Rehabilitation clinics need a wheelchair whose seat rises and turns it into a walking frame. Patients who can't stand alone sit in it, rise with it and walk on their own legs while it carries part of their weight and steadies the pelvis. They must do real work in rising, so a carer sets the help to each person beforehand. Rising, holding and sitting down must be safe with a flat battery, and a clenched hand must never start them. The thighs need support when seated and freedom to stride.

The chair works indoors on hard floors, passes 900 mm doors and is wiped down daily. A therapist steers it, parks it and lifts it over steps with the patient aboard. It records standing time, steps and distance, and charges from a 5 V supply.

Specialist dealers fit it to each patient and service it with hand tools. It is a premium product: safety and fit come before cost. The maker is a small welding and assembly shop that can pay for one steel mould and has two fitters.

| Target | Value |
|---|---|
| Yearly volume | 100 |
| Users | 50 to 100 kg |
| Load on the seat / on one thigh support | 1,000 N / 500 N |
| Seat height for walking | 760 to 900 mm, steps up to 50 mm |
| Drop if the knees give way while walking | 50 mm at most |
| Width, rolling straight | 870 mm at most |
| Length, seated | 1,200 mm at most |
| Free width for the feet, wheels turned any way | 380 mm at least, nothing across the front |
| Mass | 60 kg at most |
| Upward pull on the carer's handle, seat down | 1,600 N |
| Door sills | 20 mm |
| Recording on one charge | 48 h at least |

**Design reasoning**

**1. Move the pelvis forward as it rises**

A person who stands up brings the pelvis over the feet. A vertical column would leave it behind them, and a scissor would put its arms where the calves go. I use two parallel links on each side, 460 mm between pivots and 235 mm apart. They swing 60° from 10° above level, so the saddle stays level, rises 352 mm and goes 296 mm forward.

**2. Help the patient without lifting him**

With the seat down, a 100 kg user and about 24 kg of moving seat ask (100 + 24) × 9.81 × 0.453 m = 551 N m. A motor could give that (144 W at 15°/s), but it would do the patient's work and need its own safe brake. Springs that balanced all of it would leave the patient no work in rising and no weight to sit down with.

So two 750 N gas springs push on the front links. A handwheel on each side moves the spring's foot along the lower frame and changes its lever from 119 to 180 mm. At 750 N that gives 179 to 270 N m. Compression and the rear springs raise it to an estimated 250 to 390 N m, still to be measured. The heaviest user's legs add (551 − 390) / 0.453 = 355 N.

The M12 spindle locks itself. The price is 80 turns on each side from the 50 kg mark to the 100 kg mark.

**3. Hold the seat twice**

- **Locking gas springs on the rear links.** Each holds 3 kN both ways. Seat down, their 131.5 mm lever gives 2 × 3,000 × 0.1315 = 789 N m against 551. At full lift 40.1 mm gives 241 N m against 191.
- **Toothed props.** They drop behind a pin on each rear link in seven notches and need neither valve nor hand. At the lowest notch they carry 464 N m / 0.242 m = 1.9 kN between them. The notches hold the saddle at 688, 727, 762, 794, 821, 845 and 863 mm.

**4. Make release a deliberate act**

Each grip is blocked by a thumb catch. Squeezed through 12°, it pulls 5 mm of wire to its side's valve. Both sides must be freed. Sitting down also needs a separate thumb lever on each side, which lifts the prop. One combined lever would free everything in a frightened grasp. The armrests slide 90 mm forward in 30 mm steps.

**5. Keep the front open and the floor free**

The chassis is a U of 25 × 40 × 2 S355 tube, open forwards. Fixed rear wheels would make the chair turn about their axle, behind the patient, and keep it from moving sideways, so all wheels swivel. Four stand at the corners. A fifth, behind, guards against tipping back within the length limit.

The front pair stands as far forward as that limit allows. With the pair 114 mm further aft and 180 mm of armrest travel, the grips would stand ahead of the wheels at full lift, and an estimated 830 N down on them would tip the chair. With 90 mm of travel the grips' front edges come 96 mm ahead of the front links' foot pivots, and the trailing front wheels touch the floor 99 mm ahead of them.

Each front post carries a footrest that folds up for walking. With a footrest on one side only, the other foot could drag and be caught under the chair while a therapist pushes it.

Each caster leg slides on two 12 mm rods and adds up to 130 mm of height in 26 mm steps. Longer links would add height too, but would carry the patient further forward. Legs and links are aluminium to save mass.

One pedal on each corner caster presses a leaf into the tyre and lifts a pawl into a 16-notch ring, so wheel and swivel lock together.

**6. Sit on a saddle, and let the thighs go**

A full seat would block the stride. The saddle has a narrow nose, and two paddles carry the thighs in front of it. They swing down 100° as the patient rises. Hip pads slide forward and close before the pelvis.

- Seat spine, 30 × 40 × 2 tube: 1,000 N × 146 mm / 2,390 mm³ = 61 MPa at the gusset's toe.
- Paddle tube, 20 × 20 × 1.5: 500 N × 121.5 mm / 583 mm³ = 104 MPa.
- Paddle pivot, 12 mm shoulder screw: 500 N × 132 mm / 170 mm³ = 388 MPa. Mild steel would yield, so the shoulder screws are ordered in class 12.9.

**7. Lift by the push bar**

At 1,600 N each upright carries 800 N × 140 mm = 112 N m. In 20 × 20 × 2 S355 tube that is 112,000 / 725 = 154 MPa. The push arms, also S355, see 800 N × 112 mm / 523 mm³ = 171 MPa, and the S355 back rail √(91² + 3 × 89²) = 179 MPa in bending and twist. The backrest is screwed to welded tabs, so no hole weakens an upright. With a 50 kg user the pull tries to raise the seat with about 650 N m, below the 789 N m of the locks.

**8. Record without depending on it**

A 3.6 V, 7 Ah pack feeds the controller, two thigh sensors, a seat switch and an odometer on the fifth wheel. It charges from 5 V through a socket on its box, at 0.5 A: 7 / 0.5 = 14 h at least. The odometer's lead runs through the hollow swivel stem and a slip ring. Sensor leads follow the rear links, with a loop at each pivot. The Bowden cables loop behind the armrests, to pay out as these slide.

**Making a hundred a year**

- Frames: tube sawn or bent, plate laser-cut, welded in jigs. Pivots are reamed in line afterwards, because welding moves them.
- Front links and legs: 6061 plate, milled. The rear links step 50 mm inwards, so they are 5052, which bends.
- Body covers: 2 mm ABS, vacuum-formed over raised tools. They need leaning walls and round corners, and they wipe clean.
- Leg covers: five alike on each chair, so they get the one steel mould.
- Grips, drums and boxes: printed ASA. Cushions: self-skinning foam, with no stitching to trap dirt.
- Bought: gas springs, wheels, bearings, PTFE-lined bushes, index plungers, handwheels, cables.

**Assembly and service**

1. Weld, ream and paint the frames.
2. Press the swivel bearings into the legs; fit legs and casters; set each brake bolt to 2.5 mm of bite.
3. Fit electronics, spindles, pivot bushes, links and side panels, then the footrests.
4. Build up the carrier, fit the leg covers and pin the carrier to the links.
5. Wind the front spring feet right aft, then raise the carrier fully. The gas springs then go on without load, and come off the same way in service, with hand tools.
6. Fit props and Bowden cables; adjust out the slack.
7. Cycle the lift with ballast.

**Check against the brief**

| Target | Verdict |
|---|---|
| 100 a year | Suits the processes; not costed, and the two fitters' hours per chair are still to be worked out |
| 50 to 100 kg | To be tested with ballast; assistance is an estimate |
| 1,000 N seat, 500 N thigh | To be tested: the sections worked above hold, with the paddle screw in class 12.9; the other pieces and the welds are to be proof-loaded |
| 760 to 900 mm | Met: 688 to 993 mm, steps up to 39 mm |
| 50 mm drop | Met by the spacing of the notches, 39 mm at most; the props' strength is to be drop-tested. Below 688 mm, or 818 mm with the legs fully out, only the locks and throttled valves hold, so the legs may be let out by no more than the walking height less 688 mm |
| Width 870 mm | Met: 775 mm rolling straight, which passes a 900 mm door; 965 mm with casters swung outwards, which doesn't, so the chair must not reverse or go sideways in one |
| Length 1,200 mm | Met: about 1,160 mm; 1,196 mm with the front casters swung forwards |
| Foot room 380 mm | Met: 435 mm with both front wheels turned in |
| 60 kg | To be weighed: 47 kg is the working figure, a sum of pieces comes nearer 54 kg |
| 1,600 N pull | To be tested: uprights, push arms, back rail and locks hold by the sums above; studs, anchors and welds are to be proof-loaded |
| 20 mm sill | Open for walking, where the chair can tip (see below). To be tested with the seat down, so far the only way to cross one: an estimated 109 N m gives 338 MPa in the 42CrMo4 stem |
| 48 h | Met by calculation: 25.2 Wh / 0.4 W = 63 h |

Weak spots, both still open:

- At full lift an estimated 170 N forward on the grips, against a sill, tips the chair. With the front casters 114 mm further aft it would be 130 N; the 39 kg of chair that lie behind them add only 39 × 9.81 × 0.114 / 1.04 = 42 N. Tall users are therefore fitted by letting out the legs first, and the patient must sit down before every sill. Before release the push that still tips the chair there must be measured. Then either tip guards ahead of the front wheels, which aren't in the model yet, must raise it, or the buyer must agree to cross sills seated only; that question is unanswered.
- An empty seat rises by itself when freed, at any setting, because even the lightest help exceeds the 107 N m that the seat alone asks. It needs a mechanical latch that keeps the seat down until someone sits on it; none is drawn so far.

design.py (build123d, millimetres) builds the pieces and their assembly, and ends with product, the parts list, where each made piece names the folder of its shop programs. Its other words: bodies: what moves as one, the first standing still; joins: how the copies of a body hold; joints: a tree, each at 0 in the pose drawn; stops: copies that meet at the end of a range; loops: pins that close a linkage; couples: gears, screws, belts and cables; followers: pushed along until they touch; rolls: how it runs on the floor; springs: their two ends; cables: drawn only; order: each copy with the way it comes from, and how far; show: about six seconds of the product at work; along: threaded on before the wire is fixed; bends: pressed aside as the other moves; seat: steadied by a rider; carries: the load of its use; yearly: how many are made in a year; spec: the ratings, loads, sizes and flows of such a product; drives: what moves each axis; tools: tool points with their payload. Part 1 of 5:

FILE: design.py
"""Exoskeleton rehabilitation wheelchair: a seat that gas springs raise into a walking frame.
Sizes are in the chair's own frame: +x is the sitter's left, and the chair faces -y. 
Of two copies, the first is the left one."""
from math import asin, atan2, cos, degrees, hypot, radians, sin, sqrt, tan

from build123d import *


def polar(r, angle, centre=(0, 0)):
    return centre[0] + r * cos(radians(angle)), centre[1] + r * sin(radians(angle))


def plus(a, b):
    return tuple(p + q for p, q in zip(a, b))


def minus(a, b):
    return tuple(p - q for p, q in zip(a, b))


def turned(p, angle):
    return polar(hypot(*p), degrees(atan2(p[1], p[0])) + angle)


SIDES = (1, -1)
CLEAR = {3: 3.4, 4: 4.5, 5: 5.5, 6: 6.6, 8: 9}  # clearance holes
ACCESS = {6: 11.5}  # a head passes a tube's near wall, and clamps the far one
SUNK_HEAD = 6.72  # ISO 10642 M3
CLINCH = {3: (4.2, 6.3, 1.5), 4: (5.4, 7.9, 2), 6: (8.7, 11, 4)}  # self-clinching nuts: hole, body, height
WELD_PLAY = 0.1  # a turned piece in the hole that it is welded into
LEAD_IN, TAP_ROOM = 0.5, 5  # chamfer at a seat's mouth; pilot hole beyond a blind thread

# Tube sections: width, height, wall
RAIL = (25, 40, 2)
BAR = (25, 25, 2)
STRUT = (20, 20, 1.5)
UPRIGHT = (20, 20, 2)
HIP_GUIDE = (25, 20, 2)
SPINE = (30, 40, 2)
GUIDE = (25, 30, 2)
TUBE_R = 3
BRACE_D, BRACE_WALL = 12, 1.5
BRACE_Z, BRACE_TAB, BRACE_TAB_IN, BRACE_OUT = 318, (21, 40, 6), 6, 12  # the rear brace ends on a tab behind its post, clear of the button's holes

# Chassis
RAIL_X, RAIL_Z, RAIL_FRONT = 295, 402, -436
HOOP_Y, HOOP_R = 450, 180
RAIL_IN, RAIL_OUT = RAIL_X - RAIL[0] / 2, RAIL_X + RAIL[0] / 2
RAIL_LOW, RAIL_TOP = RAIL_Z - RAIL[1] / 2, RAIL_Z + RAIL[1] / 2
BAR_Z, BAR_REAR = 220, 80
BAR_LOW, BAR_TOP = BAR_Z - BAR[1] / 2, BAR_Z + BAR[1] / 2
STRUT_X = RAIL_OUT - STRUT[0] / 2
PANEL_T = 0.8
PANEL_X = RAIL_OUT - STRUT[0] - PANEL_T
PANEL = [(-369, BAR_TOP), (BAR_REAR, BAR_TOP), (195, RAIL_LOW), (-394, RAIL_LOW), (-394, 320, 20)]
PLATFORM_T, PLATFORM_X, PLATFORM_Y = 1.5, 185, (345, 462)
DECK_Z = RAIL_TOP + PLATFORM_T
NOSE_Y = (-451, -418)
PLUG_HEAD, PLUG_DEEP = 3, 9

# Posts and legs: x points outward from the rail, z = 0 is the post's foot
FRONT_Y, LEG_Y, REAR_X, POST_Z = 426, 312, 286, 200  # the front wheels touch the floor ahead of the grips, even at full lift
STATIONS = [(RAIL_X, -FRONT_Y, 0), (-RAIL_X, -FRONT_Y, 180), (REAR_X, LEG_Y, 0), (-REAR_X, LEG_Y, 180), (0, HOOP_Y, 90)]
POST_H, POST_HALF, POST_DEEP, POST_T = RAIL_LOW - POST_Z, 23.5, 20, 2.5
POST_PLATE_T, POST_SLOT, POST_SLOT_Y = 6, (6, 144), 12
BAR_FRONT = POST_HALF - FRONT_Y
ROD_D, ROD_PITCH, ROD_HOLE, ROD_SLIDE = 12, 23, 12.2, 12.1
LEG_W, LEG_OFFSET, LEG_TRAVEL, LEG_STEPS = 40, 55, 130, 5
LEG_BACK, LEG_SPINE, LEG_FOOT, LEG_LUGS = -16.5, (22, 35), (-2, 67), (16, 12)  # the two lugs of the swivel
LEG_TOP, SLIDER_H, LEG_NOSE, LEG_CHAMFER = POST_H - POST_PLATE_T, 38, 74, 10
LEG_RUN = LEG_TOP - POST_PLATE_T - SLIDER_H  # from plate to plate: the slider runs a little past its last hole
BUTTON_Z = LEG_TOP - SLIDER_H / 2
BUTTON_D, BUTTON_NOSE, BUTTON_BODY, BUTTON_TAIL, BUTTON_TRAVEL = 13, (11, 4.5), 5, 12, 5
BUTTON_HOLE, BUTTON_CONE, BUTTON_CONE_H = 11.3, 25, 1.6
COIL_D, COIL_WIRE, COIL_FREE, COIL_L, COIL_SEAT = 7.2, 0.6, 15, 11.2, 8
COVER_SCREW, COVER_TAP = (28.5, 70), (9, 2.1)
LEG_COVER = [(0, 36, 77), (118, 36, 77), (184, 21.5, 50)]  # height, inner edge, outer face
LEG_COVER_HALF, LEG_COVER_FACET, LEG_COVER_WALL, LEG_COVER_DRAFT = 22.7, 11, 2.2, 0.6  # half its width at the screws

# Casters: the wheel trails toward +y
WHEEL_D, REAR_WHEEL_D, TYRE_W, TYRE_H, HUB_D, HUB_W, TRAIL = 175, 150, 36, 20, 40, 40, 45
WHEEL_DS = [WHEEL_D, WHEEL_D, REAR_WHEEL_D, REAR_WHEEL_D, WHEEL_D]
HEADINGS = [6, 2, 26, -34, -14]
SPOKES = [75, 15, 0, 60, 0]
FORK_T, FORK_GAP, FORK_TOP, AXLE_HOLE, BRAKE_HOLE = 3, 52, 193, 8.3, 6.3
CROWN_T, CROWN_Y = 6, (-18, 33)  # welded between the cheeks
LOWER_BEARING, SWIVEL_BEARING, HUB_BEARING = (15, 32, 9), (12, 28, 8), (8, 22, 7)  # 6002, 6001 and 608
SWIVEL_STACK, SWIVEL_NECK = LEG_FOOT[1] - LEG_FOOT[0], 29
STEM_BORE, STEM_L, STEM_STEP, STEM_HEAD, STEM_HOLE, CROWN_SPACER_D = 6, 91, (39, 43), (22, 4), 15.25, 20
SEAT_PRESS = 0.02  # N7 seats of the outer rings

# Total-lock brakes: one pedal presses a shoe into the tyre and lifts a pawl into a notched ring under the leg
BRAKE_PIVOT, BRAKE_T, BRAKE_THROW, BRAKE_PAST, BRAKE_BITE, PEDALS = (-46, 174), 20, 35, 6, 2.5, (42, 55)  # pedals in front and behind
BRAKE_STOP_AT, BRAKE_STOP_D, BRAKE_HUB_R = polar(17, -115), 8, 7.3  # from the pivot
SETTING_L, SETTING_HEX, SETTING_R, SETTING_NUT, SETTING_OUT, SETTING_TAP = 20, (10, 3), 6, 3, 6, 16  # an M6 bolt with a ball head sets the bite
LOCK_D, LOCK_T, LOCK_NOTCHES, LOCK_NOTCH_W, LOCK_ROOT_R, LOCK_SCREW_R = 66, 4, 16, 5.5, 24.5, 20
PAWL_T, PAWL_SEAT, PAWL_ROOT, PAWL_TIP, PAWL_TONGUE, PAWL_SCREWS = 0.8, 8.5, -8, 27.5, (5, 8), (-13, 11)
WAVE_GAP = 0.9  # that a wave washer presses in
BRAKE_SHIFT = WAVE_GAP / 2  # of the cam, from the middle of the fork
BRAKE_SPACER, BRAKE_JOURNAL, BRAKE_HUB = (FORK_GAP - BRAKE_T - WAVE_GAP) / 2, 8.2, 8.3
SHOE_T, SHOE_W, SHOE_GAP, SHOE_TIPS, SHOE_SCREW_Y, SHOE_ROOT, BRIDGE = 0.5, 22, 1, (26, 36), 26, 56, (10, FORK_GAP, 6)
BRAKED_DS = (WHEEL_D, REAR_WHEEL_D)
TO_AXLES = [minus((TRAIL, d / 2), BRAKE_PIVOT) for d in BRAKED_DS]
AXLE_ANGLES = [degrees(atan2(z, y)) for y, z in TO_AXLES]

# Lift: (y, z) of the pivots with the seat down
LINK_L, LINK_ANGLE, LINK_PITCH, LIFT = 460, 10, 235, 60
REACH = polar(LINK_L, LINK_ANGLE)
FOOT_A = (-282, RAIL_Z)
FOOT_B = plus(FOOT_A, (LINK_PITCH, 0))
HEAD_A, HEAD_B = plus(FOOT_A, REACH), plus(FOOT_B, REACH)
PIN_D, BUSH_D, BUSH_L, BUSH_FLANGE, EYE_R = 12, 14, 7, 1, 14
BOSS_D, BOSS_L = 20, 27.8
PIVOT_W = 30  # a boss with its two flanges and end play
A_KINK, A_HALF = (77, 68), 10
A_SLOPE = (REACH[1] - A_KINK[1]) / (REACH[0] - A_KINK[0])
A_FORK_W, A_SLOT, A_ARCH, A_NECK_W, A_END_W, A_EYE_W = 50, 30.2, 54, 30, 22, 12.6
A_STUD, A_TAP = (187, 71.5), 18
B_T, B_X, B_HEAD_X = 15, 265, 215
B_PATH = [(0, 0), (39, 31), (117, 31), REACH]
B_SLOPE = degrees(atan2(*minus(REACH, B_PATH[2])[::-1]))
B_JOGGLE, B_JOGGLE_ANGLE, B_BEND_R = 322, 30, 30
B_STUD, B_PIN = (212, 45), (240, 49)
B_BOLTS, B_CHEEK_T, B_SPACER_D = [B_PATH[1], plus(B_PATH[1], (36, 0))], 5, 18
B_CHEEK_X = B_X + B_T + PIVOT_W
STOP_PIN_D, STOP_PIN_L = 10, 47.5  # for props and paddles, where it reaches past the spring's leg wherever the spring floats in its drum
STOP_R, LIFT_STOP_D, STOP_SLEEVE_D, B_TAIL_HALF = 45, 14, 22, 10
BUFFER_Y, BUFFER = 105, (25, 15)
BUFFER_Z = round(RAIL_Z + A_KINK[1] + A_SLOPE * (BUFFER_Y - BUFFER[0] / 2 - FOOT_A[0] - A_KINK[0]) - A_HALF - BUFFER[1], 1)

# Gas springs: the front ones stand on nuts that a handwheel winds along each lower bar, aft for a heavier sitter
ANCHORS = [(-222, BAR_Z), (-30, BAR_Z)]
SPINDLE_X, SPINDLE_D, SPINDLE_PITCH, SPINDLE_TURNS, SPINDLE_END_D, SPINDLE_TAIL = 267, 12, 1.75, (-20, 74), 8, 20
ANCHOR_TRAVEL = [n * SPINDLE_PITCH for n in SPINDLE_TURNS]
ANCHOR_ROLLER_W, SPINDLE_LUG_T, SPINDLE_PLAY, LEDGE_T, LEDGE_X, LEDGE_TICKS = 8, 6, 1, 4, (234, 304), (6, 28)
ANCHOR_WAY = [ANCHORS[0][0] + travel + s * BAR[1] / 2 for travel, s in zip(ANCHOR_TRAVEL, (-1, 1))]  # the inner faces of the spindle's lugs
HANDWHEEL_Y, HANDWHEEL_D, HANDWHEEL_HUB, CROSS_PIN_D, REAR_ANCHOR_D = 88, 63, (20, 20), 3, 22
SPRING_TOPS = [plus(FOOT_A, A_STUD), plus(FOOT_B, B_STUD)]
SPRING_SHUT = [hypot(*minus(t, a)) for t, a in zip(SPRING_TOPS, ANCHORS)]
# Wound right aft, and with the seat up, a front spring is fully open and slips on or off its studs; a rear one is locked at the length that fits
SPRING_OPEN = [hypot(*minus(plus(FOOT_A, turned(A_STUD, LIFT)), plus(ANCHORS[0], (ANCHOR_TRAVEL[1], 0)))), hypot(*minus(plus(FOOT_B, turned(B_STUD, LIFT)), ANCHORS[1])) + 4]
SLEEVE_D, A_FORK_X = 16, RAIL_X - A_FORK_W / 2
JOURNAL_X, JOURNAL_L, STUD_AF, STUD_THREAD, CLIP = 257, 10.3, 17, 14, (8, 16, 1)
STUD_D, STUD_END = 10, 3.6
SPRING_X = JOURNAL_X - JOURNAL_L / 2
CYLINDERS, CYLINDER_NECK, CYLINDER_ENDS = [(18, 8), (22, 10)], 24, (212, 256)  # tube and rod
RELEASE_HEAD = (24, 22)  # the mouth of its cable adjuster, from the eye
GAS_FORCES, GAS_STROKES = (750, 100), (160, 100)  # newtons when open; with the seat down they carry the carrier and 34 to 65 kg, two thirds of the sitter

# Props: a smooth rider lies on the rear link's pin, and only the sit lever's wire lifts the toothed prop off it
FOOT_C, PROP_X, PROP_T, PROP_HIGH, PROP_TIP = (258, 436), 329, 12, 482, -112
PROP_KNEE, PROP_SLOPE, PROP_LUG_T, PROP_SHOULDER, PROP_SWING = (28, 464), 11, 8, 50, 50
RIDER_X, RIDER_T, PROP_PLAY = 324.8, 3, 0.2
PROP_HEAD_X = PROP_X + PROP_T + BUSH_FLANGE + PROP_PLAY
PROP_PIN, PROP_PIN_AF, PROP_PIN_D, PROP_PIN_THREAD = plus(FOOT_B, B_PIN), 22, 18, 17
PROP_NOTCHES = range(LIFT, 23, -6)  # degrees of lift: saddle heights from 860 down to 690
TOOTH_OVER, TOOTH_UNDERCUT, TOOTH_LAND, TOOTH_RAMPS = 3.5, 5, 3, (42, 42, 42, 36, 35, 35, 20)  # flatter toward the pivot, so that the rising pin lifts the prop easily
PROP_WIRE_Z, PROP_BLOCK, PROP_BLOCK_Y, PROP_BLOCK_SCREWS, PROP_STOP_R = 500, (18, 28, 15), 293, 17, 26
PROP_NIPPLE, BARREL_HOLE, PROP_STEP = -6, 6.2, (5, 5)  # the step gives the wire's drill a square start
PROP_COIL_FREE, PROP_COIL_TURNS, PROP_POCKET = 31, 9, 2  # a spring round the wire, in a pocket at each end
PROP_STOP = polar(PROP_STOP_R, 90 - PROP_SWING - degrees(asin((EYE_R + (STOP_PIN_D - WELD_PLAY) / 2) / PROP_STOP_R)), FOOT_C)
CAP_Y, CAP_L, CAP_SCREWS, CAP_SCREW_Z = -60, 136, 64, 477
REST_Y, REST_T = -92, 4

# Footrests, one on each front post: x is inward from the hinge, y up the folded frame, z along the hinge
FOOTREST_AT, FOOTREST_TILT, FOOTREST_FOLD = (235, -463, 197), 11, 90
FOOTREST_L, FOOTREST_HEEL, FOOTREST_GAP, FOOTREST_BAR, FOOTREST_ROD_D, FOOTREST_BRACKET_T = 185, 30, 90, (16, 10), 10, 10
FOOTREST_HUB_R, FOOTREST_ROOT, FOOTREST_TAP, FOOTREST_RIB, FOOTREST_RIB_Y = 10, 15, 12, (27, 60, 4), 18.5

# Carrier
ARC_Y, ARC_R, ARC_Z, ARC_FRONT = 400, 130, 540, 125
ARC_LOW, ARC_TOP = ARC_Z - RAIL[1] / 2, ARC_Z + RAIL[1] / 2
PLATE_T, PLATE_TOP, FRONT_LUG_T, LUG_T = 4, 709, 5, 6
PLATE_OUT = RAIL_OUT + PLATE_T
B_LUG_GAP = 18
B_MID_X = B_HEAD_X + B_T / 2
SEAT_Z, SPINE_FRONT, SEAT_BARS, SEAT_BAR_L, SEAT_SCREWS = 468, 60, (165, 332), 170, (60, 160)  # the frame under the saddle
SPINE_Z, SPINE_REAR, GUSSET_T, GUSSET_HORN = SEAT_Z - SPINE[0] / 2, ARC_Y + RAIL[0] / 2, 4, 10
PAN_T, SADDLE_H, SADDLE_SEAM_Y, SADDLE_DISH = 3, 44, 250, (1100, 95, 40)  # the dish's radius, its middle and its floor
SADDLE = [(6, 40, 12), (35, 40, 12), (35, 145, 40), (204, 145, 22), (224, 298, 50), (165, 372, 40), (6, 372, 18)]  # the wings lie under the sit bones; the thighs hang down beside the nose

# Thigh paddles
HUB, PADDLE_SWING, PADDLE_PIN_R = (160, 534), 100, 32
PADDLE_SLEEVE_X, PADDLE_ARM_X, PADDLE_ARM_T, PADDLE_ARM_W, PADDLE_SOCKET = 280.3, 270, 8, 36, 15
PADDLE_TUBE, PADDLE_TUBE_L = (20, 462), 200
PADDLE_X, PADDLE_Y, PADDLE_H, PADDLE_PAN_T = (61, 236), (-35, 56), 36, 2  # over its whole swing a paddle keeps 25 from the saddle and its frame
PADDLE_DISH = (380, 24)
PADDLE_MID = (sum(PADDLE_X) / 2, sum(PADDLE_Y) / 2, PADDLE_TUBE[1] + STRUT[1] / 2)
DRUM_D, DRUM_W, DRUM_WALL, DRUM_SCREWS, DRUM_BOSS_D = 88, 34, 3, (40, 140), 11
TORSION_D, TORSION_WIRE, TORSION_W = 46, 3.5, 26  # as fitted; wound to the paddle's stop it is 29 long at most, in a room of 31
POD, POD_Y, POD_SCREWS = (56, 32, 14), -12, 46
SENSOR_BOARD, SENSOR_HOLES = (34, 22, 1.6), 27

# Backrest: x across, y up its slope from the carrier arc, z forward
BACK_LEAN, UPRIGHT_X, BACK_RAIL_Y, BACK_RAIL_L = 6, 140, 265, 428
BACK = Plane((0, ARC_Y, ARC_TOP), x_dir=(1, 0, 0), z_dir=(0, -cos(radians(BACK_LEAN)), sin(radians(BACK_LEAN))))
BACK_PAD = [(222, 3, 60), (240, 150, 300), (216, 290, 130), (95, 374, 200)]
BACK_SHELL = [(208, 14, 40), (232, 130, 200), (204, 285, 110), (90, 364, 150)]
BACK_PAD_LEAN = (8, 20, 34, 18, 34, 20, 8, 3)
BACK_PAD_H, BACK_DISH_R, BACK_SHELL_DEEP, BACK_SCREWS, BACK_BOARD_T = 58, 1600, 62, (60, 225), 2
BACK_STEP, BACK_STEP_ANGLE = (95, 15), 60  # the shell's lower quarter is set in
BOARD_TAB, BOARD_TAB_HOLE = (20, 20, 4), 11  # the board is screwed to tabs, so that no hole weakens an upright
PUSH_BAR, PUSH_BAR_D, PUSH_BAR_TAP = (-108, 313), 22, 18

# Armrests
ARM_Z, ARM_T, ARM_TRAVEL, ARM_STEPS = 686, 20, 90, 3
TONGUE, TONGUE_Y = (19, 24), 138  # the part of the bar that slides is milled on all four faces
GUIDE_Y = (142, 412)
ARM_X = PLATE_OUT + GUIDE[0] / 2
PLUNGER_X, PLUNGER_Y, PLUNGER_HOLE, ARM_INDEX_D = 301.5, 222, 11, 5.8
ARM_PLUNGER, GATE_PLUNGER = (10, 11.5, 5, 16.5), (12, 14, 6, 20.5)  # thread, its length, the pin (its stroke is the same) and its reach
GLIDE, GLIDE_Y = (6, 264, 0.9), 146  # picked from 0.6 to 1.2 thick to suit the welded tube's bore, for 0.2 of play
ARM_SCREWS = (128, 385)
ARM_COVER_T, ARM_COVER_X, ARM_COVER_Z, ARM_COVER_Y = 2, (313, 351), (671, 704), 114
ARM_SPACER_D, ARM_SPACER_L = 9, ARM_COVER_X[1] - ARM_COVER_T - ARM_X - ARM_T / 2
ARM_SIGHT_HOLES = range(300, 361, 30)
FOREARM_Y, FOREARM_STEP, FOREARM_H = (146, 412), 200, (6, 14)
ELBOW_X, ELBOW_Y, ELBOW_T, ELBOW_H = (260, PLATE_OUT), (215, 412), 2, 8
GRIP_PIVOT, GRIP_FLOOR, GRIP_SQUEEZE, GRIP_SPRING = (45, 703), 12, 12, 18
GRIP_ROWS = [(-39, 2, 17, 17), (-28, -2, 23, 21), (-6, -5, 28, 22), (22, -7, 30, 22), (46, -4, 25, 20), (63, -1, 20, 18)]  # height, middle, half length, half width
GRIP_PIN_D, GRIP_PIN_PRESS, GRIP_PLAY = 5, 0.03, 0.3
CATCH_PIVOT, CATCH_R, CATCH_W, CATCH_TOP, CATCH_TAIL = (64, 774), 5, 28, 9, 24
CATCH_PIN_D, CATCH_THROW, CATCH_BITE, CATCH_SPRING, CATCH_HEEL = 4, 15, 4, 10.5, 19
BOWDEN_D, BOWDEN_X, BOWDEN_ZS = 4, ARM_X + (ARM_T + ARM_SPACER_L) / 2, (679, 693)  # from the grip to the valve, and from the sit lever to the prop
WIRE_D, WIRE_HOLE, NIPPLE_HOLE, FERRULE_HOLE, CABLE_STOP_L = 1.2, 2, 4.2, 4.8, 20
SIT_PIVOT, SIT_T, SIT_ARM, SIT_THROW, SIT_SHOULDER, WIRE_PIN_D, WIRE_PIN_OVER, WIRE_PIN_SEAT = (82, 716), 15, 23.5, 22, (16, 8), 8, 4, 3  # the thumb's lever, on the fin's inner face
PROP_LIFT = round(SIT_THROW * SIT_ARM / (PROP_WIRE_Z - FOOT_C[1]), 1)

# Hip pads: each slides forward past the hip, and then swings in before the pelvis
GATE, GATE_Z, GATE_T, GATE_SWING, GATE_PLAY = (282, 122), 606, 15, 60, 0.25
GATE_LUG_T, GATE_BUSH_D, GATE_HUB_R, GATE_EAR_R, GATE_EAR_ANGLE, GATE_STEP = 6, 10, 11.5, 50, -56, 15
HIP_BAR_W, HIP_BAR_Y, HIP_BAR_BOLTS, HIP_TRAVEL, HIP_PITCH = 20, (135, 380), (143, 160), 144, 12
HIP_GUIDE_Y, HIP_PLUNGER_Y, HIP_STOP_HEAD = (167, 227), 195, 7
HIP_BAR_X, HIP_BAR_Z = RAIL_OUT - HIP_GUIDE[0] / 2, GATE_Z + GATE_PLAY
GATE_X, GATE_HOLES, GATE_HOLE_PITCH = (252, 264), 6, 12
HIP_BOARD_T, HIP_H, HIP_SCREWS, HIP_KNOB = 6, 40, (10, 46), (20, 20)
HIP_PAD, HIP_SEAM = [(-26, 553, 20), (90, 553, 22), (90, 650, 20), (-26, 642, 68)], (1.5, 8)

# Formed covers: rim (y, z, corner radius), how far each wall leans in, depth, edge radius, and the radius of a round nose
WALL, RIM_GAP = 2, 0.4
BACK_SHELL_OVER = 0.1  # the shallow back shell thins less, and lies that much higher under its screws
SIDE_PANEL = ([(-382, 218, 14), (62, 218, 20), (215, 387, 9), (-400, 387, 9)], (10, 24, 30, 8), 37, 7)
SIDE_BOSSES = [(-329, 255), (15, 255), (-329, 335), (30, 335)]
HOUSING = ([(128, 546, 0), (325, 532, 50), (392, 600, 140), (413, 668, 10), (78, 668, 0)], (14, 16, 14, 3, 12), 43, 8, 46)
HOUSING_BOSSES = [(165, 648), (345, 640)]
HOUSING_SCREWS, HOUSING_TAB = ((150, 265), 10), (14, 16, 3)  # two screws in its underside: along it, and out from the side plate
INNER_REAR = ([(200, 565, 12), (362, 565, 30), (398, 610, 40), (411, 706, 12), (262, 706, 12)], (6, 6, 5, 5, 8), 52, 7)
INNER_FRONT = ([(82, 636, 10), (184, 636, 10), (212, 706, 10), (136, 706, 20), (82, 672, 12)], (5, 5, 4, 5, 5), 32, 6)
INNER_REAR_POSTS, INNER_FRONT_POSTS, STANDOFF_STUD = [(240, 590), (375, 660)], [(115, 660), (174, 662)], 6
COVER_BOSS_D, PILOT = 14, 3.3

# Electronics
BOX, BOX_X, BOX_Y, BOX_WALL, BOX_EAR = (126, 84, 46), 96, 419, 2.4, 8  # behind the seat
BOX_EAR_AFT = 9  # the inner ears stand behind the end of the seat's spine
MAIN_BOARD, MAIN_HOLES, STANDOFF_L = (96, 44, 1.6), (88, 36), 12
PLUGS, PLUG_Z = {"right": -30, "left": -16, "odometer": -2, "seat": 11, "supply": 28}, 14  # JST PH, along the board's front edge
BATTERY, BATTERY_AT = (70, 38, 20), (80, 411)
CHARGER, CHARGER_HOLES, CHARGER_AT = (30, 44, 1.6), 34, (137, 410)
CHARGER_PLUGS = {"socket": (-9.5, 16), "pack": (-9, -7), "switch": (9.5, 16)}  # upright JST PH, and a JST XH for the socket's 5 V
REED, REED_X, REED_Y, REED_SCREWS = (32, 14, 6), -48, 358, 22  # beside the spine, which sinks under the sitter
MAGNET_D, MAGNET_H, MAGNET_Z = 15, 8, 449  # on the right gusset's outer face, parallel to the reed
MAGNET_RING, HALL, HALL_AT, SLIP_RING, HOLDER_T = (40, 26, 1.5), (14, 10, 3), (3, 16), (12.5, 14), 3
BATTERY_PAD, CABLE_CLIP, CLIP_WAY = (50, 25, 3), (15, 7, 10), (12, 4.5)

BOTTOM = (Align.CENTER, Align.CENTER, Align.MIN)
TOP = (Align.CENTER, Align.CENTER, Align.MAX)


# ---------------------------------------------------------------- sketches and features

def outline(corners, datum=(0, 0)):
    """A face through corners (x, y) or (x, y, radius), measured from the datum."""
    points = [Vector(*minus(c[:2], datum)) for c in corners]
    rounds = []
    for k, p in enumerate(points):
        r = corners[k][2] if len(corners[k]) > 2 else 0
        a, b = (points[k - 1] - p).normalized(), (points[(k + 1) % len(points)] - p).normalized()
        half = radians(a.get_angle(b)) / 2
        rounds.append((p + a * (r / tan(half)), p + (a + b).normalized() * (r / sin(half) - r), p + b * (r / tan(half))) if r else (p,))
    edges = []
    for this, after in zip(rounds, rounds[1:] + rounds[:1]):
        edges += [Edge.make_three_point_arc(*this)] if len(this) == 3 else []
        edges += [Edge.make_line(this[-1], after[0])] if (this[-1] - after[0]).length > 1e-6 else []
    return Face(Wire(edges))


def rectangle(w, h, r=0):
    return [(-w / 2, -h / 2, r), (w / 2, -h / 2, r), (w / 2, h / 2, r), (-w / 2, h / 2, r)]


def symmetric(half):
    return [*half, *((-c[0], *c[1:]) for c in reversed(half))]


def inset(corners, by):
    """The corners of an anticlockwise outline whose sides have moved in, each by its own amount."""
    by = by if isinstance(by, (list, tuple)) else [by] * len(corners)
    ways = [(Vector(*b[:2]) - Vector(*a[:2])).normalized() for a, b in zip(corners, corners[1:] + corners[:1])]
    moved = []
    for k, c in enumerate(corners):
        a, b = ways[k - 1], ways[k]
        turn = a.cross(b).Z
        p = Vector(*c[:2]) + (b * by[k - 1] - a * by[k]) / turn
        moved.append((p.X, p.Y, *(max(r - by[k] * (1 if turn > 0 else -1), 0) for r in c[2:])))
    return moved


def band(path, half, bend, round_ends=True):
    """The corners of a bar that follows a path, with that radius on its centre line."""
    points = [Vector(*p) for p in path]
    ways = [(b - a).normalized() for a, b in zip(points, points[1:])]
    normals = [Vector(-w.Y, w.X) for w in ways]
    end = half if round_ends else 0
    flanks = []
    for side in (-1, 1):
        flank = [(points[0] - ways[0] * end + normals[0] * (side * half), end)]
        for p, a, b in zip(points[1:], normals, normals[1:]):
            flank.append((p + (a + b) * (side * half / (1 + a.dot(b))), bend - side * half * (1 if a.cross(b).Z > 0 else -1)))
        flank.append((points[-1] + ways[-1] * end + normals[-1] * (side * half), end))
        flanks.append([(p.X, p.Y, r) for p, r in flank])
    return flanks[0] + flanks[1][::-1]


def slab(face, low, high, plane=Plane.XY, mode=Mode.ADD):
    """Extrudes a sketch on a plane between two levels."""
    extrude(plane.offset(low) * face, amount=high - low, dir=plane.z_dir, mode=mode)


def bore(d, points, low=-500, high=500, plane=Plane.XY, datum=(0, 0)):
    for p in points:
        slab(Pos(*minus(p, datum)) * Face(Wire.make_circle(d / 2)), low, high, plane, Mode.SUBTRACT)


def spin(profile, mode=Mode.ADD):
    """Revolves a profile of (radius, z) about z."""
    revolve(Plane.XZ * outline(profile), Axis.Z, mode=mode)


def at(origin, z_dir, x_dir=None):
    return Plane(origin, x_dir=x_dir, z_dir=z_dir).location


def blind_thread(d, core, tap, room=TAP_ROOM):
    """The room of a tapped hole and its pilot, from z = 0 up."""
    return Solid.revolve(Plane.XZ * outline([(0, 0), (d / 2, 0), (d / 2, tap), (core / 2, tap), (core / 2, tap + room), (0, tap + room + 0.3 * core)]), 360, Axis.Z)


def blind_hole(d, depth):
    return Solid.revolve(Plane.XZ * outline([(0, 0), (d / 2, 0), (d / 2, depth), (0, depth + 0.3 * d)]), 360, Axis.Z)


def hexagon(across):
    return outline([polar(across / sqrt(3), 60 * k) for k in range(6)])


def arc_slot(radius, half, start, end, pin_d):
    """A slot about the origin, whose ends stop a pin at those two angles."""
    spare = degrees((half - pin_d / 2) / radius)
    ends = (start + spare, end - spare)
    arc = lambda r: Edge.make_three_point_arc(*(polar(r, a) for a in (ends[0], (start + end) / 2, ends[1])))
    tip = lambda a, way: Edge.make_three_point_arc(polar(radius - half, a), polar(half, a + 90 * way, polar(radius, a)), polar(radius + half, a))
    return Face(Wire([arc(radius - half), tip(ends[0], -1), arc(radius + half), tip(ends[1], 1)]))


def box_section(size):
    w, h, wall = size
    return Face(outline(rectangle(w, h, TUBE_R)).outer_wire(), [outline(rectangle(w - 2 * wall, h - 2 * wall, TUBE_R - wall)).outer_wire()])


def sawn(section, length, start=0, end=0):
    """A length of stock along z, with mitres about y."""
    with BuildPart() as tube:
        slab(section, -40, length + 40)
        split(bisect_by=Plane((0, 0, 0), z_dir=(-tan(radians(start)), 0, 1)), keep=Keep.TOP)
        split(bisect_by=Plane((0, 0, length), z_dir=(-tan(radians(end)), 0, 1)), keep=Keep.BOTTOM)
    return tube.part


def u_tube(front, rear, radius):
    with BuildPart() as tube:
        with BuildLine() as path:
            FilletPolyline((RAIL_X, front), (RAIL_X, rear), (-RAIL_X, rear), (-RAIL_X, front), radius=radius)
        sweep(Plane((RAIL_X, front, 0), x_dir=(1, 0, 0), z_dir=(0, 1, 0)) * box_section(RAIL), path=path.wire())
    return tube.part


def plate(corners, t, holes=(), windows=(), datum=(0, 0)):
    """A flat piece. holes: (diameter, points); windows: outlines."""
    with BuildPart() as piece:
        slab(outline(corners, datum), 0, t)
        for window in windows:
            slab(outline(window, datum), 0, t, mode=Mode.SUBTRACT)
        for d, points in holes:
            bore(d, points, datum=datum)
    return piece.part


def ring(outer, inner, length, lead=0):
    r, b = outer / 2, inner / 2
    with BuildPart() as piece:
        if lead:
            spin([(b, 0), (r - lead, 0), (r, lead), (r, length - lead), (r - lead, length), (b, length)])
        else:
            spin([(b, 0), (r, 0), (r, length), (b, length)])
    return piece.part


def creases(body):
    """The sharp edges that rise above z = 0."""
    normals = {}
    for face in body.faces():
        for edge in face.edges():
            normals.setdefault(edge, []).append(face.normal_at(edge @ 0.5))
    return [edge for edge, (a, b) in normals.items() if (edge @ 0.5).Z > 0.5 and a.get_angle(b) > 2]


def dome(rim, lean, depth, edge, nose=0, step=None, wall=0, below=0, dish=None):
    """A drafted body on z = 0 with round corners and edges; with wall, the room inside a shell of that shape. step: the y below which it is shallower, and by how much."""
    lean = lean if isinstance(lean, (list, tuple)) else [lean] * len(rim)
    levels = [Pos(0, 0, z) * outline([c[:2] for c in inset(rim, [a * z / depth + wall * hypot(1, a / depth) for a in lean])]) for z in (-below, depth - wall)]
    with BuildPart() as body:
        loft(levels, ruled=True)
        for corner, foot in zip(rim, inset(rim, [-a * below / depth + wall * hypot(1, a / depth) for a in lean])):
            if corner[2]:
                uprights = [e for e in body.edges() if e.bounding_box().size.Z > depth / 2]
                fillet(min(uprights, key=lambda e: e.distance_to((*foot[:2], -below))), corner[2] - wall)
        if nose:
            fillet(body.edges().group_by(Axis.Z)[-1].sort_by(Axis.X)[0], nose - wall)
        if step:
            (y, drop), run = step, 1 / tan(radians(BACK_STEP_ANGLE))
            y += wall * tan(radians(BACK_STEP_ANGLE / 2))
            ramp = [(y - drop * run, depth - wall - drop, edge / 2 + wall), (y, depth - wall, edge + 2 - wall)]
            slab(outline([(-100, ramp[0][1]), *ramp, (y + edge, depth - wall), (y + edge, depth + 1), (-100, depth + 1)]), -500, 500, Plane.YZ, Mode.SUBTRACT)
        if dish:
            add(dish, mode=Mode.SUBTRACT)
        fillet(creases(body.part), edge - wall)
    return body.part


def hollow_of(radius, x, level):
    """The cylinder, along y, that hollows a cushion down to that level."""
    return Solid.make_cylinder(radius, 2000, Plane((x, -1000, level + radius), z_dir=(0, 1, 0)))


def handed(part, side, plane=Plane.XY):
    return part if side > 0 else part.mirror(plane)


def tray(shape, side=1, holes=(), d=CLEAR[4], cuts=()):
    """A formed cover, trimmed just clear of z = 0; the other hand is its mirror image."""
    with BuildPart() as cover:
        add(dome(*shape))
        add(dome(*shape, wall=WALL, below=1), mode=Mode.SUBTRACT)
        split(bisect_by=Plane.XY.offset(RIM_GAP), keep=Keep.TOP)
        bore(d, holes)
        for cut in cuts:
            add(cut, mode=Mode.SUBTRACT)
    return handed(cover.part, side)


# ---------------------------------------------------------------- chassis

HOOP_HOLES = [(BOSS_D, [(f[0], 0) for f in (FOOT_A, FOOT_B)]), (LIFT_STOP_D, [(FOOT_B[0] + STOP_R, 0)])]
BAR_L = BAR_REAR - BAR_FRONT
STRUT_L = RAIL_LOW - BAR_TOP
BRACE_TAB_X = REAR_X - POST_DEEP + BRACE_TAB_IN
BRACES = {"side": ((STRUT_X, BAR_REAR, 250), (REAR_X, LEG_Y - POST_HALF, 297), (0, 1, 0)),
          "rear": ((POST_HALF, HOOP_Y, 262), (BRACE_TAB_X, LEG_Y + POST_HALF + BRACE_OUT, BRACE_Z), (1, 0, 0))}  # from, to, and the normal of both seats
BOX_SCREWS = {s: [(e * (BOX[0] / 2 + BOX_EAR), 0 if e == s else BOX_EAR_AFT) for e in SIDES] for s in SIDES}  # from the middle of the box on side s
BOX_POINTS = [plus((s * BOX_X, BOX_Y), p) for s in SIDES for p in BOX_SCREWS[s]]
REED_POINTS = [(REED_X + s * REED_SCREWS / 2, REED_Y) for s in SIDES]
MAIN_AT = (-BOX_X, 414)
MAIN_POSTS = [(MAIN_AT[0] + a * MAIN_HOLES[0] / 2, MAIN_AT[1] + b * MAIN_HOLES[1] / 2) for a in SIDES for b in SIDES]
CHARGER_POSTS = [plus(CHARGER_AT, (0, s * CHARGER_HOLES / 2)) for s in SIDES]
BOARD_POSTS = MAIN_POSTS + CHARGER_POSTS


def make_hoop():
    with BuildPart() as hoop:
        add(u_tube(RAIL_FRONT, HOOP_Y, HOOP_R))
        for d, points in HOOP_HOLES:
            bore(d, points, plane=Plane.YZ)
    return hoop.part


POST_PATH = [(POST_DEEP, POST_T / 2 - POST_HALF), (POST_T / 2 - POST_DEEP, POST_T / 2 - POST_HALF), (POST_T / 2 - POST_DEEP, POST_HALF - POST_T / 2), (POST_DEEP, POST_HALF - POST_T / 2)]


def make_post():
    """A channel with a row of holes for the snap button, between two slots that show the rods. At the top hole the slider bears on the plate, so that hole is long."""
    with BuildPart() as post:
        slab(outline(band(POST_PATH, POST_T / 2, 1.5 * POST_T, False)), 0, POST_H)
        bore(BUTTON_HOLE, [(0, BUTTON_Z - k * LEG_TRAVEL / LEG_STEPS) for k in range(1, LEG_STEPS + 1)], plane=Plane.YZ)
        slab(Pos(0, BUTTON_Z) * outline(rectangle(BUTTON_HOLE, BUTTON_HOLE + 2, BUTTON_HOLE / 2)), -30, 0, Plane.YZ, Mode.SUBTRACT)
        for s in SIDES:
            slab(Pos(s * POST_SLOT_Y, POST_H / 2) * outline(rectangle(*POST_SLOT, POST_SLOT[0] / 2)), -30, 0, Plane.YZ, Mode.SUBTRACT)
    return post.part


ROD_POINTS = [(0, s * ROD_PITCH / 2) for s in SIDES]


def make_post_plate():
    x, y = POST_T - POST_DEEP, POST_HALF - POST_T
    return plate([(x, -y, 3), (14, -y, 1), (14, y, 1), (x, y, 3)], POST_PLATE_T, [(ROD_HOLE, ROD_POINTS), (6, [(0, 0)])])


def make_pivot_boss():
    r, b, h = (BOSS_D - WELD_PLAY) / 2, BUSH_D / 2, BOSS_L / 2
    with BuildPart() as boss:
        spin([(b + 0.4, -h), (r - 0.4, -h), (r, 0.4 - h), (r, h - 0.4), (r - 0.4, h), (b + 0.4, h), (b, h - 0.4), (b, 0.4 - h)])
    return boss.part


def make_lower_bar():
    with BuildPart() as bar:
        add(sawn(box_section(BAR), BAR_L))
        bore(SLEEVE_D, [(0, ANCHORS[1][0] - BAR_FRONT)], plane=Plane.YZ)
    return bar.part


def make_strut():
    return sawn(box_section(STRUT), STRUT_L)


def brace_size(name):
    a, b, normal = map(Vector, BRACES[name])
    return (b - a).length, -(b - a).get_angle(normal)


def make_brace(name):
    length, mitre = brace_size(name)
    return sawn(Face(Wire.make_circle(BRACE_D / 2), [Wire.make_circle(BRACE_D / 2 - BRACE_WALL)]), length, mitre, mitre)


def make_brace_tab():
    out, high, t = BRACE_TAB
    return plate([(0, -high / 2), (out + 1, -high / 4, 6), (out + 1, high / 4, 6), (0, high / 2)], t)


def make_inner_panel():
    return plate(PANEL, PANEL_T, [(CLEAR[4], SIDE_BOSSES)], datum=(0, BAR_TOP))


def tapped_sleeve(d, length, thread, tap):
    """Drilled through at the core size and tapped from z = 0."""
    r, core = d / 2, {6: 2.5, 10: 4.25}[thread]
    inside = [(core, length), (core, tap), (thread / 2, tap)] if tap < length else [(thread / 2, length)]
    with BuildPart() as sleeve:
        spin([(thread / 2, 0), (r - 0.4, 0), (r, 0.4), (r, length - 0.4), (r - 0.4, length), *inside])
    return sleeve.part


def make_pedestal():
    return tapped_sleeve(16, BUFFER_Z - RAIL_TOP, 6, 99)


def make_stop_pin():
    return ring(STOP_PIN_D - WELD_PLAY, 0, STOP_PIN_L, 0.5)


def make_lift_stop():
    """Ends flush with the rear link, so that the locking spring passes it."""
    return ring(LIFT_STOP_D - WELD_PLAY, 0, RAIL_OUT - B_X, 0.5)


def make_prop_rest():
    """Prop and rider lie on it while the seat is down."""
    top = PROP_KNEE[1] - RAIL_Z
    return plate([(0, -10), (16, -10, 8), (35, 10, 10), (35, top, 1), (16, top, 1), (19, 18, 6), (10, 10, 4), (0, 10)], REST_T)


def make_prop_lug():
    """Its pin keeps the prop from being thrown back past its balance."""
    foot = RAIL_TOP - FOOT_C[1]
    return plate([(-24, foot), (38, foot), (38, 7, 8), (8, 17, 14), (-16, 17, 14)], PROP_LUG_T, [(BOSS_D, [(0, 0)]), (STOP_PIN_D, [minus(PROP_STOP, FOOT_C)])])


PROP_BOSS_L = RIDER_X - 2 * PROP_PLAY - (PROP_HEAD_X - PROP_SHOULDER)


def make_prop_boss():
    return ring(BOSS_D - WELD_PLAY, PIN_D, PROP_BOSS_L, 0.4)


FOOTREST_WEB = FOOTREST_AT[0] + POST_DEEP - RAIL_X


def make_footrest_bracket():
    """Its notches stop the frame when folded; the heels of the bars bear under it when down. y points aft."""
    r, inner, outer = FOOTREST_HUB_R, FOOTREST_GAP / 2 - 3, FOOTREST_GAP / 2 + FOOTREST_BAR[1]
    return plate([(FOOTREST_WEB, 8), (-FOOTREST_HEEL - 2, -outer, 3), (-r, -outer), (-r, -inner, 1), (5, -inner, 2), (5, inner, 2), (-r, inner, 1), (-r, outer), (-r - 3, outer + 6, 2), (FOOTREST_WEB, outer + 6)], FOOTREST_BRACKET_T)


def make_footrest_rib():
    """Two of them lead the footrest's load from the bracket into the corners of the post."""
    w, h, t = FOOTREST_RIB
    return plate([(0, 0), (w, 0), (w, 5, 2), (5, h, 2), (0, h)], t)


def make_footrest_tube():
    return ring(2 * FOOTREST_HUB_R, PIN_D + 0.2, FOOTREST_GAP - WAVE_GAP, 0.4)


def make_footrest_bar():
    """Deepest at its hinge."""
    r, hub = FOOTREST_BAR[0] / 2, FOOTREST_HUB_R
    corners = [(-hub, -FOOTREST_HEEL, 2), (4, -FOOTREST_HEEL, 6), (FOOTREST_ROOT, -5, 20), (FOOTREST_ROOT, 20, 60), (r, FOOTREST_L + r, r - 1), (-r, FOOTREST_L + r, r - 1), (-hub, FOOTREST_HEEL)]
    return plate(corners, FOOTREST_BAR[1], [(PIN_D, [(0, 0)]), (CLEAR[6], [(0, FOOTREST_L)])])


def tapped_rod(d, length, thread, core, tap):
    """Tapped at both ends."""
    with BuildPart() as rod:
        add(ring(d, 0, length, 0.4))
        for s in SIDES:
            add(at((0, 0, length * (s < 0)), (0, 0, s)) * blind_thread(thread, core, tap), mode=Mode.SUBTRACT)
    return rod.part


def make_footrest_rod():
    return tapped_rod(FOOTREST_ROD_D, FOOTREST_GAP, 6, 5, FOOTREST_TAP)


FOOTREST_W = FOOTREST_GAP + 2 * FOOTREST_BAR[1]


def make_footrest_pin():
    return tapped_rod(PIN_D - 0.04, FOOTREST_W, 6, 5, FOOTREST_TAP)


def make_platform():
    (y0, y1), x = PLATFORM_Y, PLATFORM_X
    return plate(symmetric([(x, y0, 25), (x, y1, 20)]), PLATFORM_T, [(CLINCH[4][0], BOX_POINTS), (CLINCH[3][0], REED_POINTS + BOARD_POSTS)], datum=(0, HOOP_Y))


def make_nose_cap():
    """Closes the rail's end and rounds the shoulder over the front post. The origin is the foot of the rail's end."""
    y0, y1 = (y - RAIL_FRONT for y in NOSE_Y)
    with BuildPart() as cap:
        slab(outline([(y0, 0), (y1, 0), (y1, RAIL[1] + 3), (y0 + 9, RAIL[1] + 3, 12), (y0, 14, 20)]), -POST_DEEP + 1, POST_DEEP - 1, Plane.YZ)
        slab(outline(symmetric([(POST_DEEP - 1, 0), (POST_DEEP - 1, 10, 60), (RAIL[0] / 2 + 2.5, RAIL[1] + 3, 6)])), -y1, -y0, Plane.XZ, Mode.INTERSECT)
        slab(Pos(0, RAIL[1] / 2 - 2) * outline(rectangle(RAIL[0] + 0.4, RAIL[1] + 4.4, TUBE_R)), -y1, 0, Plane.XZ, Mode.SUBTRACT)
    return cap.part


# ---------------------------------------------------------------- legs and casters

LUG_FACES = (LEG_FOOT[0] + LEG_LUGS[0], LEG_FOOT[1] - LEG_LUGS[1])
LEG_PROFILE = [(LEG_BACK, LEG_TOP - SLIDER_H), (LEG_SPINE[0], LEG_TOP - SLIDER_H, 7.5), (LEG_SPINE[0], LEG_FOOT[0]), (LEG_NOSE, LEG_FOOT[0]), (LEG_NOSE, LUG_FACES[0]), *((LEG_SPINE[1], z, 7.5) for z in LUG_FACES),
               (LEG_NOSE, LUG_FACES[1]), (LEG_NOSE, LEG_FOOT[1]), (LEG_SPINE[1], LEG_FOOT[1], 7.5), (LEG_SPINE[1], LEG_TOP, 6), (LEG_BACK, LEG_TOP)]
BUTTON_FLOORS = [POST_T - POST_DEEP + BUTTON_BODY + deep for deep in (BUTTON_TRAVEL, BUTTON_TAIL + COIL_L)]  # of its body and of its spring
SLIP_Z = LEG_FOOT[0] + STEM_L + 1
HOLDER_SCREW_Z = SLIP_Z + SLIP_RING[1] + 7
LOCK_POINTS, LOCK_TAP = [polar(LOCK_SCREW_R, 180 + s * 1.5 * 360 / LOCK_NOTCHES) for s in SIDES], (8, 2)  # each screw lies before a tooth

def make_leg():
    """Slider, spine and the two lugs of the swivel in one piece. The lower bearing takes the weight, on its shoulder."""
    with BuildPart() as leg:
        slab(outline(LEG_PROFILE), -LEG_W / 2, LEG_W / 2, Plane.XZ)
        chamfer(leg.edges().filter_by(Axis.Z).group_by(Axis.X)[-1], LEG_CHAMFER)
        bore(ROD_SLIDE, ROD_POINTS)
        bore(LOWER_BEARING[1] - SEAT_PRESS, [(LEG_OFFSET, 0)], LEG_FOOT[0], LEG_FOOT[0] + LOWER_BEARING[2])
        bore(SWIVEL_NECK, [(LEG_OFFSET, 0)], LEG_FOOT[0], LUG_FACES[1] + 2)
        bore(SWIVEL_BEARING[1] - SEAT_PRESS, [(LEG_OFFSET, 0)])
        for d, floor in zip((BUTTON_D, COIL_SEAT), BUTTON_FLOORS):
            add(at((LEG_BACK, 0, BUTTON_Z), (1, 0, 0)) * blind_hole(d, floor - LEG_BACK), mode=Mode.SUBTRACT)
        with Locations((LEG_OFFSET, 0, LEG_FOOT[0])):
            Cone(LOWER_BEARING[1] / 2 + LEAD_IN, LOWER_BEARING[1] / 2 - LEAD_IN, 2 * LEAD_IN, align=BOTTOM, mode=Mode.SUBTRACT)
        bore(4, [(0, HOLDER_SCREW_Z)], *LEG_SPINE, Plane.YZ)
        for s in SIDES:
            add(at((COVER_SCREW[0], s * LEG_W / 2, COVER_SCREW[1]), (0, -s, 0)) * blind_thread(4, 3.3, *COVER_TAP), mode=Mode.SUBTRACT)
        for x, y in LOCK_POINTS:
            add(Pos(LEG_OFFSET + x, y, LEG_FOOT[0]) * blind_thread(3, 2.5, *LOCK_TAP), mode=Mode.SUBTRACT)
    return leg.part


def make_lock_ring():
    """Screwed under a corner leg, where it also keeps the lower bearing in. z = 0 is its underside."""
    with BuildPart() as lock:
        add(ring(LOCK_D, SWIVEL_NECK, LOCK_T))
        for k in range(LOCK_NOTCHES):
            slab(Rot(0, 0, 360 * k / LOCK_NOTCHES) * Pos(LOCK_ROOT_R + LOCK_D / 2, 0) * outline(rectangle(LOCK_D, LOCK_NOTCH_W, 1)), 0, LOCK_T, mode=Mode.SUBTRACT)
        bore(CLEAR[3], LOCK_POINTS)
        with Locations(*LOCK_POINTS):
            Cone(SUNK_HEAD / 2 + 0.1, 1, SUNK_HEAD / 2 - 0.9, align=BOTTOM, mode=Mode.SUBTRACT)
    return lock.part


def make_guide_rod():
    return ring(ROD_D, 0, POST_H - 0.3, 0.6)


def make_button():
    """The origin is its shoulder; the nose points to +z. Its hole takes a fingertip, its long tail keeps it from cocking, and its flat cone lets the hole push it the rest of the way."""
    r, tail, (nose, high), end = BUTTON_D / 2 - 0.05, COIL_SEAT / 2 - 0.05, BUTTON_NOSE, -BUTTON_BODY - BUTTON_TAIL
    tip = nose / 2 - BUTTON_CONE_H / tan(radians(BUTTON_CONE))
    with BuildPart() as button:
        spin([(0, end), (tail - 0.4, end), (tail, end + 0.4), (tail, -BUTTON_BODY), (r, -BUTTON_BODY), (r, 0), (nose / 2, 0), (nose / 2, high - BUTTON_CONE_H), (tip, high), (0, high)])
    return button.part


def make_coil(length=COIL_L):
    return ring(COIL_D, COIL_D - 2 * COIL_WIRE, length)


def leg_cover_rim():
    """The cover's open edge in (x, z), from its foot round the screw's ear to its roof."""
    (u, z), (foot, inner, _), knee, top = COVER_SCREW, *LEG_COVER
    return [(inner, foot), (inner, z - 20), (u - 5.5, z - 6, 3), (u - 5.5, z + 6, 3), (inner, z + 20), knee[1::-1], top[1::-1]]


def leg_cover_body(wall=0):
    """The faceted outside, drafted toward +x; with wall, the room inside it."""
    half = lambda x: LEG_COVER_HALF - wall - (x - COVER_SCREW[0]) * tan(radians(LEG_COVER_DRAFT))
    facet, r, top = LEG_COVER_FACET - 0.6 * wall, 3 - wall, LEG_COVER[-1]

    def section(z, _, outer):
        u = outer - wall
        side = [(0, -half(0)), (u - facet, -half(u - facet), r), (u, facet - half(u - facet), r)]
        return Pos(0, 0, z) * outline([*side, *((c[0], -c[1], *c[2:]) for c in reversed(side))])

    with BuildPart() as body:
        loft([section(*row) for row in LEG_COVER], ruled=True)
        split(bisect_by=Plane((-1, 0, top[0] - wall), z_dir=(tan(radians(2)), 0, 1)), keep=Keep.BOTTOM)
        fillet([e for e in body.faces().sort_by(Axis.Z)[-1].edges() if e.center().X > 1], r - 0.2)
        split(bisect_by=Plane((LEG_COVER[0][1] + 2, 0, 0), z_dir=(-tan(radians(4)), 0, 1)), keep=Keep.TOP)
    return body.part


def make_leg_cover():
    with BuildPart() as cover:
        add(leg_cover_body())
        slab(outline([*leg_cover_rim(), (-5, LEG_COVER[-1][0] + 2), (-5, -1)]), -40, 40, Plane.XZ, Mode.SUBTRACT)
        add(leg_cover_body(LEG_COVER_WALL), mode=Mode.SUBTRACT)
        bore(CLEAR[4], [COVER_SCREW], plane=Plane.XZ)
    return cover.part


FORK_HALF = FORK_GAP / 2 + FORK_T


SHOE_POINTS = [(0, s * 6) for s in SIDES]
CROWN_LOW = FORK_TOP - CROWN_T


def make_fork_crown():
    """The stem clamps it; on the front casters it also carries the shoe."""
    return plate(symmetric([(FORK_GAP / 2, y) for y in CROWN_Y]), CROWN_T, [(STEM_HOLE, [(0, 0)]), (4, [(x, SHOE_SCREW_Y) for _, x in SHOE_POINTS])])


def make_fork_cheek():
    """Takes both sizes of wheel; its ear carries the brake. The origin is on the floor, under the swivel."""
    (front, rear), top = CROWN_Y, FORK_TOP - 1.5
    corners = [(front - 2, top, 3), (-55, 183, 8), (-64, 148, 8), (-22, 155, 16), (37, 64, 10), (57, 64, 10), (52, 167, 16), (rear, 184, 6), (rear, top, 1)]
    windows = [[(-13, 163, 4), (6, 134, 4), (42, 134, 4), (40, 163, 4)], [(11, 126, 3), (41, 86, 4), (42, 126, 4)]]
    holes = [(AXLE_HOLE, [(TRAIL, d / 2) for d in BRAKED_DS]), (BRAKE_HOLE, [BRAKE_PIVOT]), (BRAKE_STOP_D, [plus(BRAKE_PIVOT, BRAKE_STOP_AT)])]
    return plate(corners, FORK_T, holes, windows)


CROWN_SPACER_L = POST_Z + LEG_FOOT[0] - FORK_TOP
STEM_FOOT, STEM_JOURNAL = -CROWN_SPACER_L - CROWN_T, SWIVEL_STACK + 0.5


def make_stem():
    """A hollow bolt, with no weld and no shoulder where it bends most; the odometer's lead runs through it. z = 0 is the underside of the lower bearing; the end is threaded M12."""
    big, r, b, (flats, high) = LOWER_BEARING[0] / 2, SWIVEL_BEARING[0] / 2, STEM_BORE / 2, STEM_HEAD
    with BuildPart() as stem:
        slab(hexagon(flats), STEM_FOOT - high, STEM_FOOT)
        spin([(b, STEM_FOOT), (big, STEM_FOOT), (big, STEM_STEP[0]), (r, STEM_STEP[1]), (r, STEM_L - 1), (r - 1, STEM_L), (b + 0.2, STEM_L), (b, STEM_L - 0.2)])
        bore(STEM_BORE, [(0, 0)])
    return stem.part


def make_crown_spacer():
    return ring(CROWN_SPACER_D, STEM_HOLE, CROWN_SPACER_L, 0.3)


STEM_SPACER_D, STEM_SPACER_L, STEM_SPACER_DEEP = 19, SWIVEL_STACK - LOWER_BEARING[2] - SWIVEL_BEARING[2], STEM_STEP[1] - LOWER_BEARING[2]


def make_stem_spacer():
    """Stands between the inner rings of the two bearings."""
    r, b = STEM_SPACER_D / 2, SWIVEL_BEARING[0] / 2 + 0.1
    with BuildPart() as spacer:
        spin([(b, 0), (r - 0.3, 0), (r, 0.3), (r, STEM_SPACER_L - 3), (8, STEM_SPACER_L), (b, STEM_SPACER_L)])
        add(blind_hole(STEM_HOLE, STEM_SPACER_DEEP), mode=Mode.SUBTRACT)
    return spacer.part


COLLAR_NECK, COLLAR_FLANGE, COLLAR_D = 1.5, 2.5, 30


def make_stem_collar():
    """Clamps the inner rings; its flange keeps the caster from dropping out."""
    b, top = SWIVEL_BEARING[0] / 2 + 0.1, COLLAR_NECK + COLLAR_FLANGE
    with BuildPart() as collar:
        spin([(b, 0), (8, 0), (8, COLLAR_NECK), (COLLAR_D / 2, COLLAR_NECK), (COLLAR_D / 2, top), (b, top)])
    return collar.part


def make_hub_spacer():
    return ring(12, HUB_BEARING[0] + 0.2, HUB_W - 2 * HUB_BEARING[2], 0.3)


def make_axle_spacer():
    return ring(12, HUB_BEARING[0] + 0.2, (FORK_GAP - HUB_W) / 2, 0.3)


def make_brake_spacer():
    """Two of them butt inside the cam, so that the screw clamps through metal and the wave washer keeps its gap."""
    b, r, half = BRAKE_HOLE / 2, BRAKE_JOURNAL / 2, FORK_GAP / 2
    with BuildPart() as spacer:
        spin([(b, 0), (7, 0), (7, BRAKE_SPACER), (r, BRAKE_SPACER), (r, half - 0.3), (r - 0.3, half), (b, half)])
    return spacer.part


def on_shoe(end, along, out=0):
    """A point of the fork, measured from where the shoe's face lies nearest to its tyre. end: 0 in front, 1 behind."""
    d, angle = BRAKED_DS[end], AXLE_ANGLES[end]
    return polar(along, angle + 90, polar(-d / 2 - SHOE_GAP - out, angle, (TRAIL, d / 2)))


SHOE_KNEE = (CROWN_LOW - SHOE_T / 2 - on_shoe(0, 0, SHOE_T / 2)[1]) / cos(radians(AXLE_ANGLES[0]))
SHOE_PATH, SHOE_BEND_R = [*(on_shoe(0, along, SHOE_T / 2) for along in (-SHOE_TIPS[0], SHOE_KNEE)), (CROWN_Y[1] - 1, CROWN_LOW - SHOE_T / 2)], 4 * SHOE_T


def make_brake_shoe():
    """A leaf between cam and front tyre, screwed under the crown. It takes the tyre's drag, which would otherwise roll the cam open."""
    with BuildPart() as shoe:
        slab(outline(band(SHOE_PATH, SHOE_T / 2, SHOE_BEND_R + SHOE_T / 2, False)), -SHOE_W / 2, SHOE_W / 2, Plane.YZ)
        bore(CLEAR[4], [(x, SHOE_SCREW_Y) for _, x in SHOE_POINTS])
    return shoe.part


def make_brake_bridge():
    return plate(rectangle(*BRIDGE[:2]), BRIDGE[2], [(4, SHOE_POINTS)])


def make_rear_shoe():
    """The smaller wheel's leaf is flat, and hangs on a bridge between the cheeks."""
    tip, root = -SHOE_ROOT - SHOE_TIPS[1], BRIDGE[0] / 2
    return plate([(tip, -SHOE_W / 2, 3), (root, -SHOE_W / 2, 1), (root, SHOE_W / 2, 1), (tip, SHOE_W / 2, 3)], SHOE_T, [(CLEAR[4], SHOE_POINTS)])


def make_brake_stop():
    """Welded through both cheeks. The cam's arm lies on it when off, and its pedal when on."""
    return ring(BRAKE_STOP_D - WELD_PLAY, 0, 2 * FORK_HALF, 0.4)


def cam_arm_length(end):
    """From the pivot to the seat of the setting bolt's nut."""
    far, near = hypot(*TO_AXLES[end]), BRAKED_DS[end] / 2 - BRAKE_BITE + SHOE_T + SETTING_R
    ball = far * cos(radians(BRAKE_PAST)) - sqrt(near ** 2 - (far * sin(radians(BRAKE_PAST))) ** 2)
    return round(ball + SETTING_R - SETTING_CAP - SETTING_HEX[1] - SETTING_OUT, 1)


SETTING_CAP = SETTING_R - sqrt(SETTING_R ** 2 - (SETTING_HEX[0] / 2 - 0.1) ** 2)
CAM_ANGLES = [angle + BRAKE_PAST - BRAKE_THROW for angle in AXLE_ANGLES]
CAM_ENDS = [at((*polar(cam_arm_length(end), angle), 0), (*polar(1, angle), 0), (0, 0, 1)) for end, angle in enumerate(CAM_ANGLES)]
PAWL_POINTS = [(PAWL_SCREWS[0], s * PAWL_SCREWS[1] / 2) for s in SIDES]
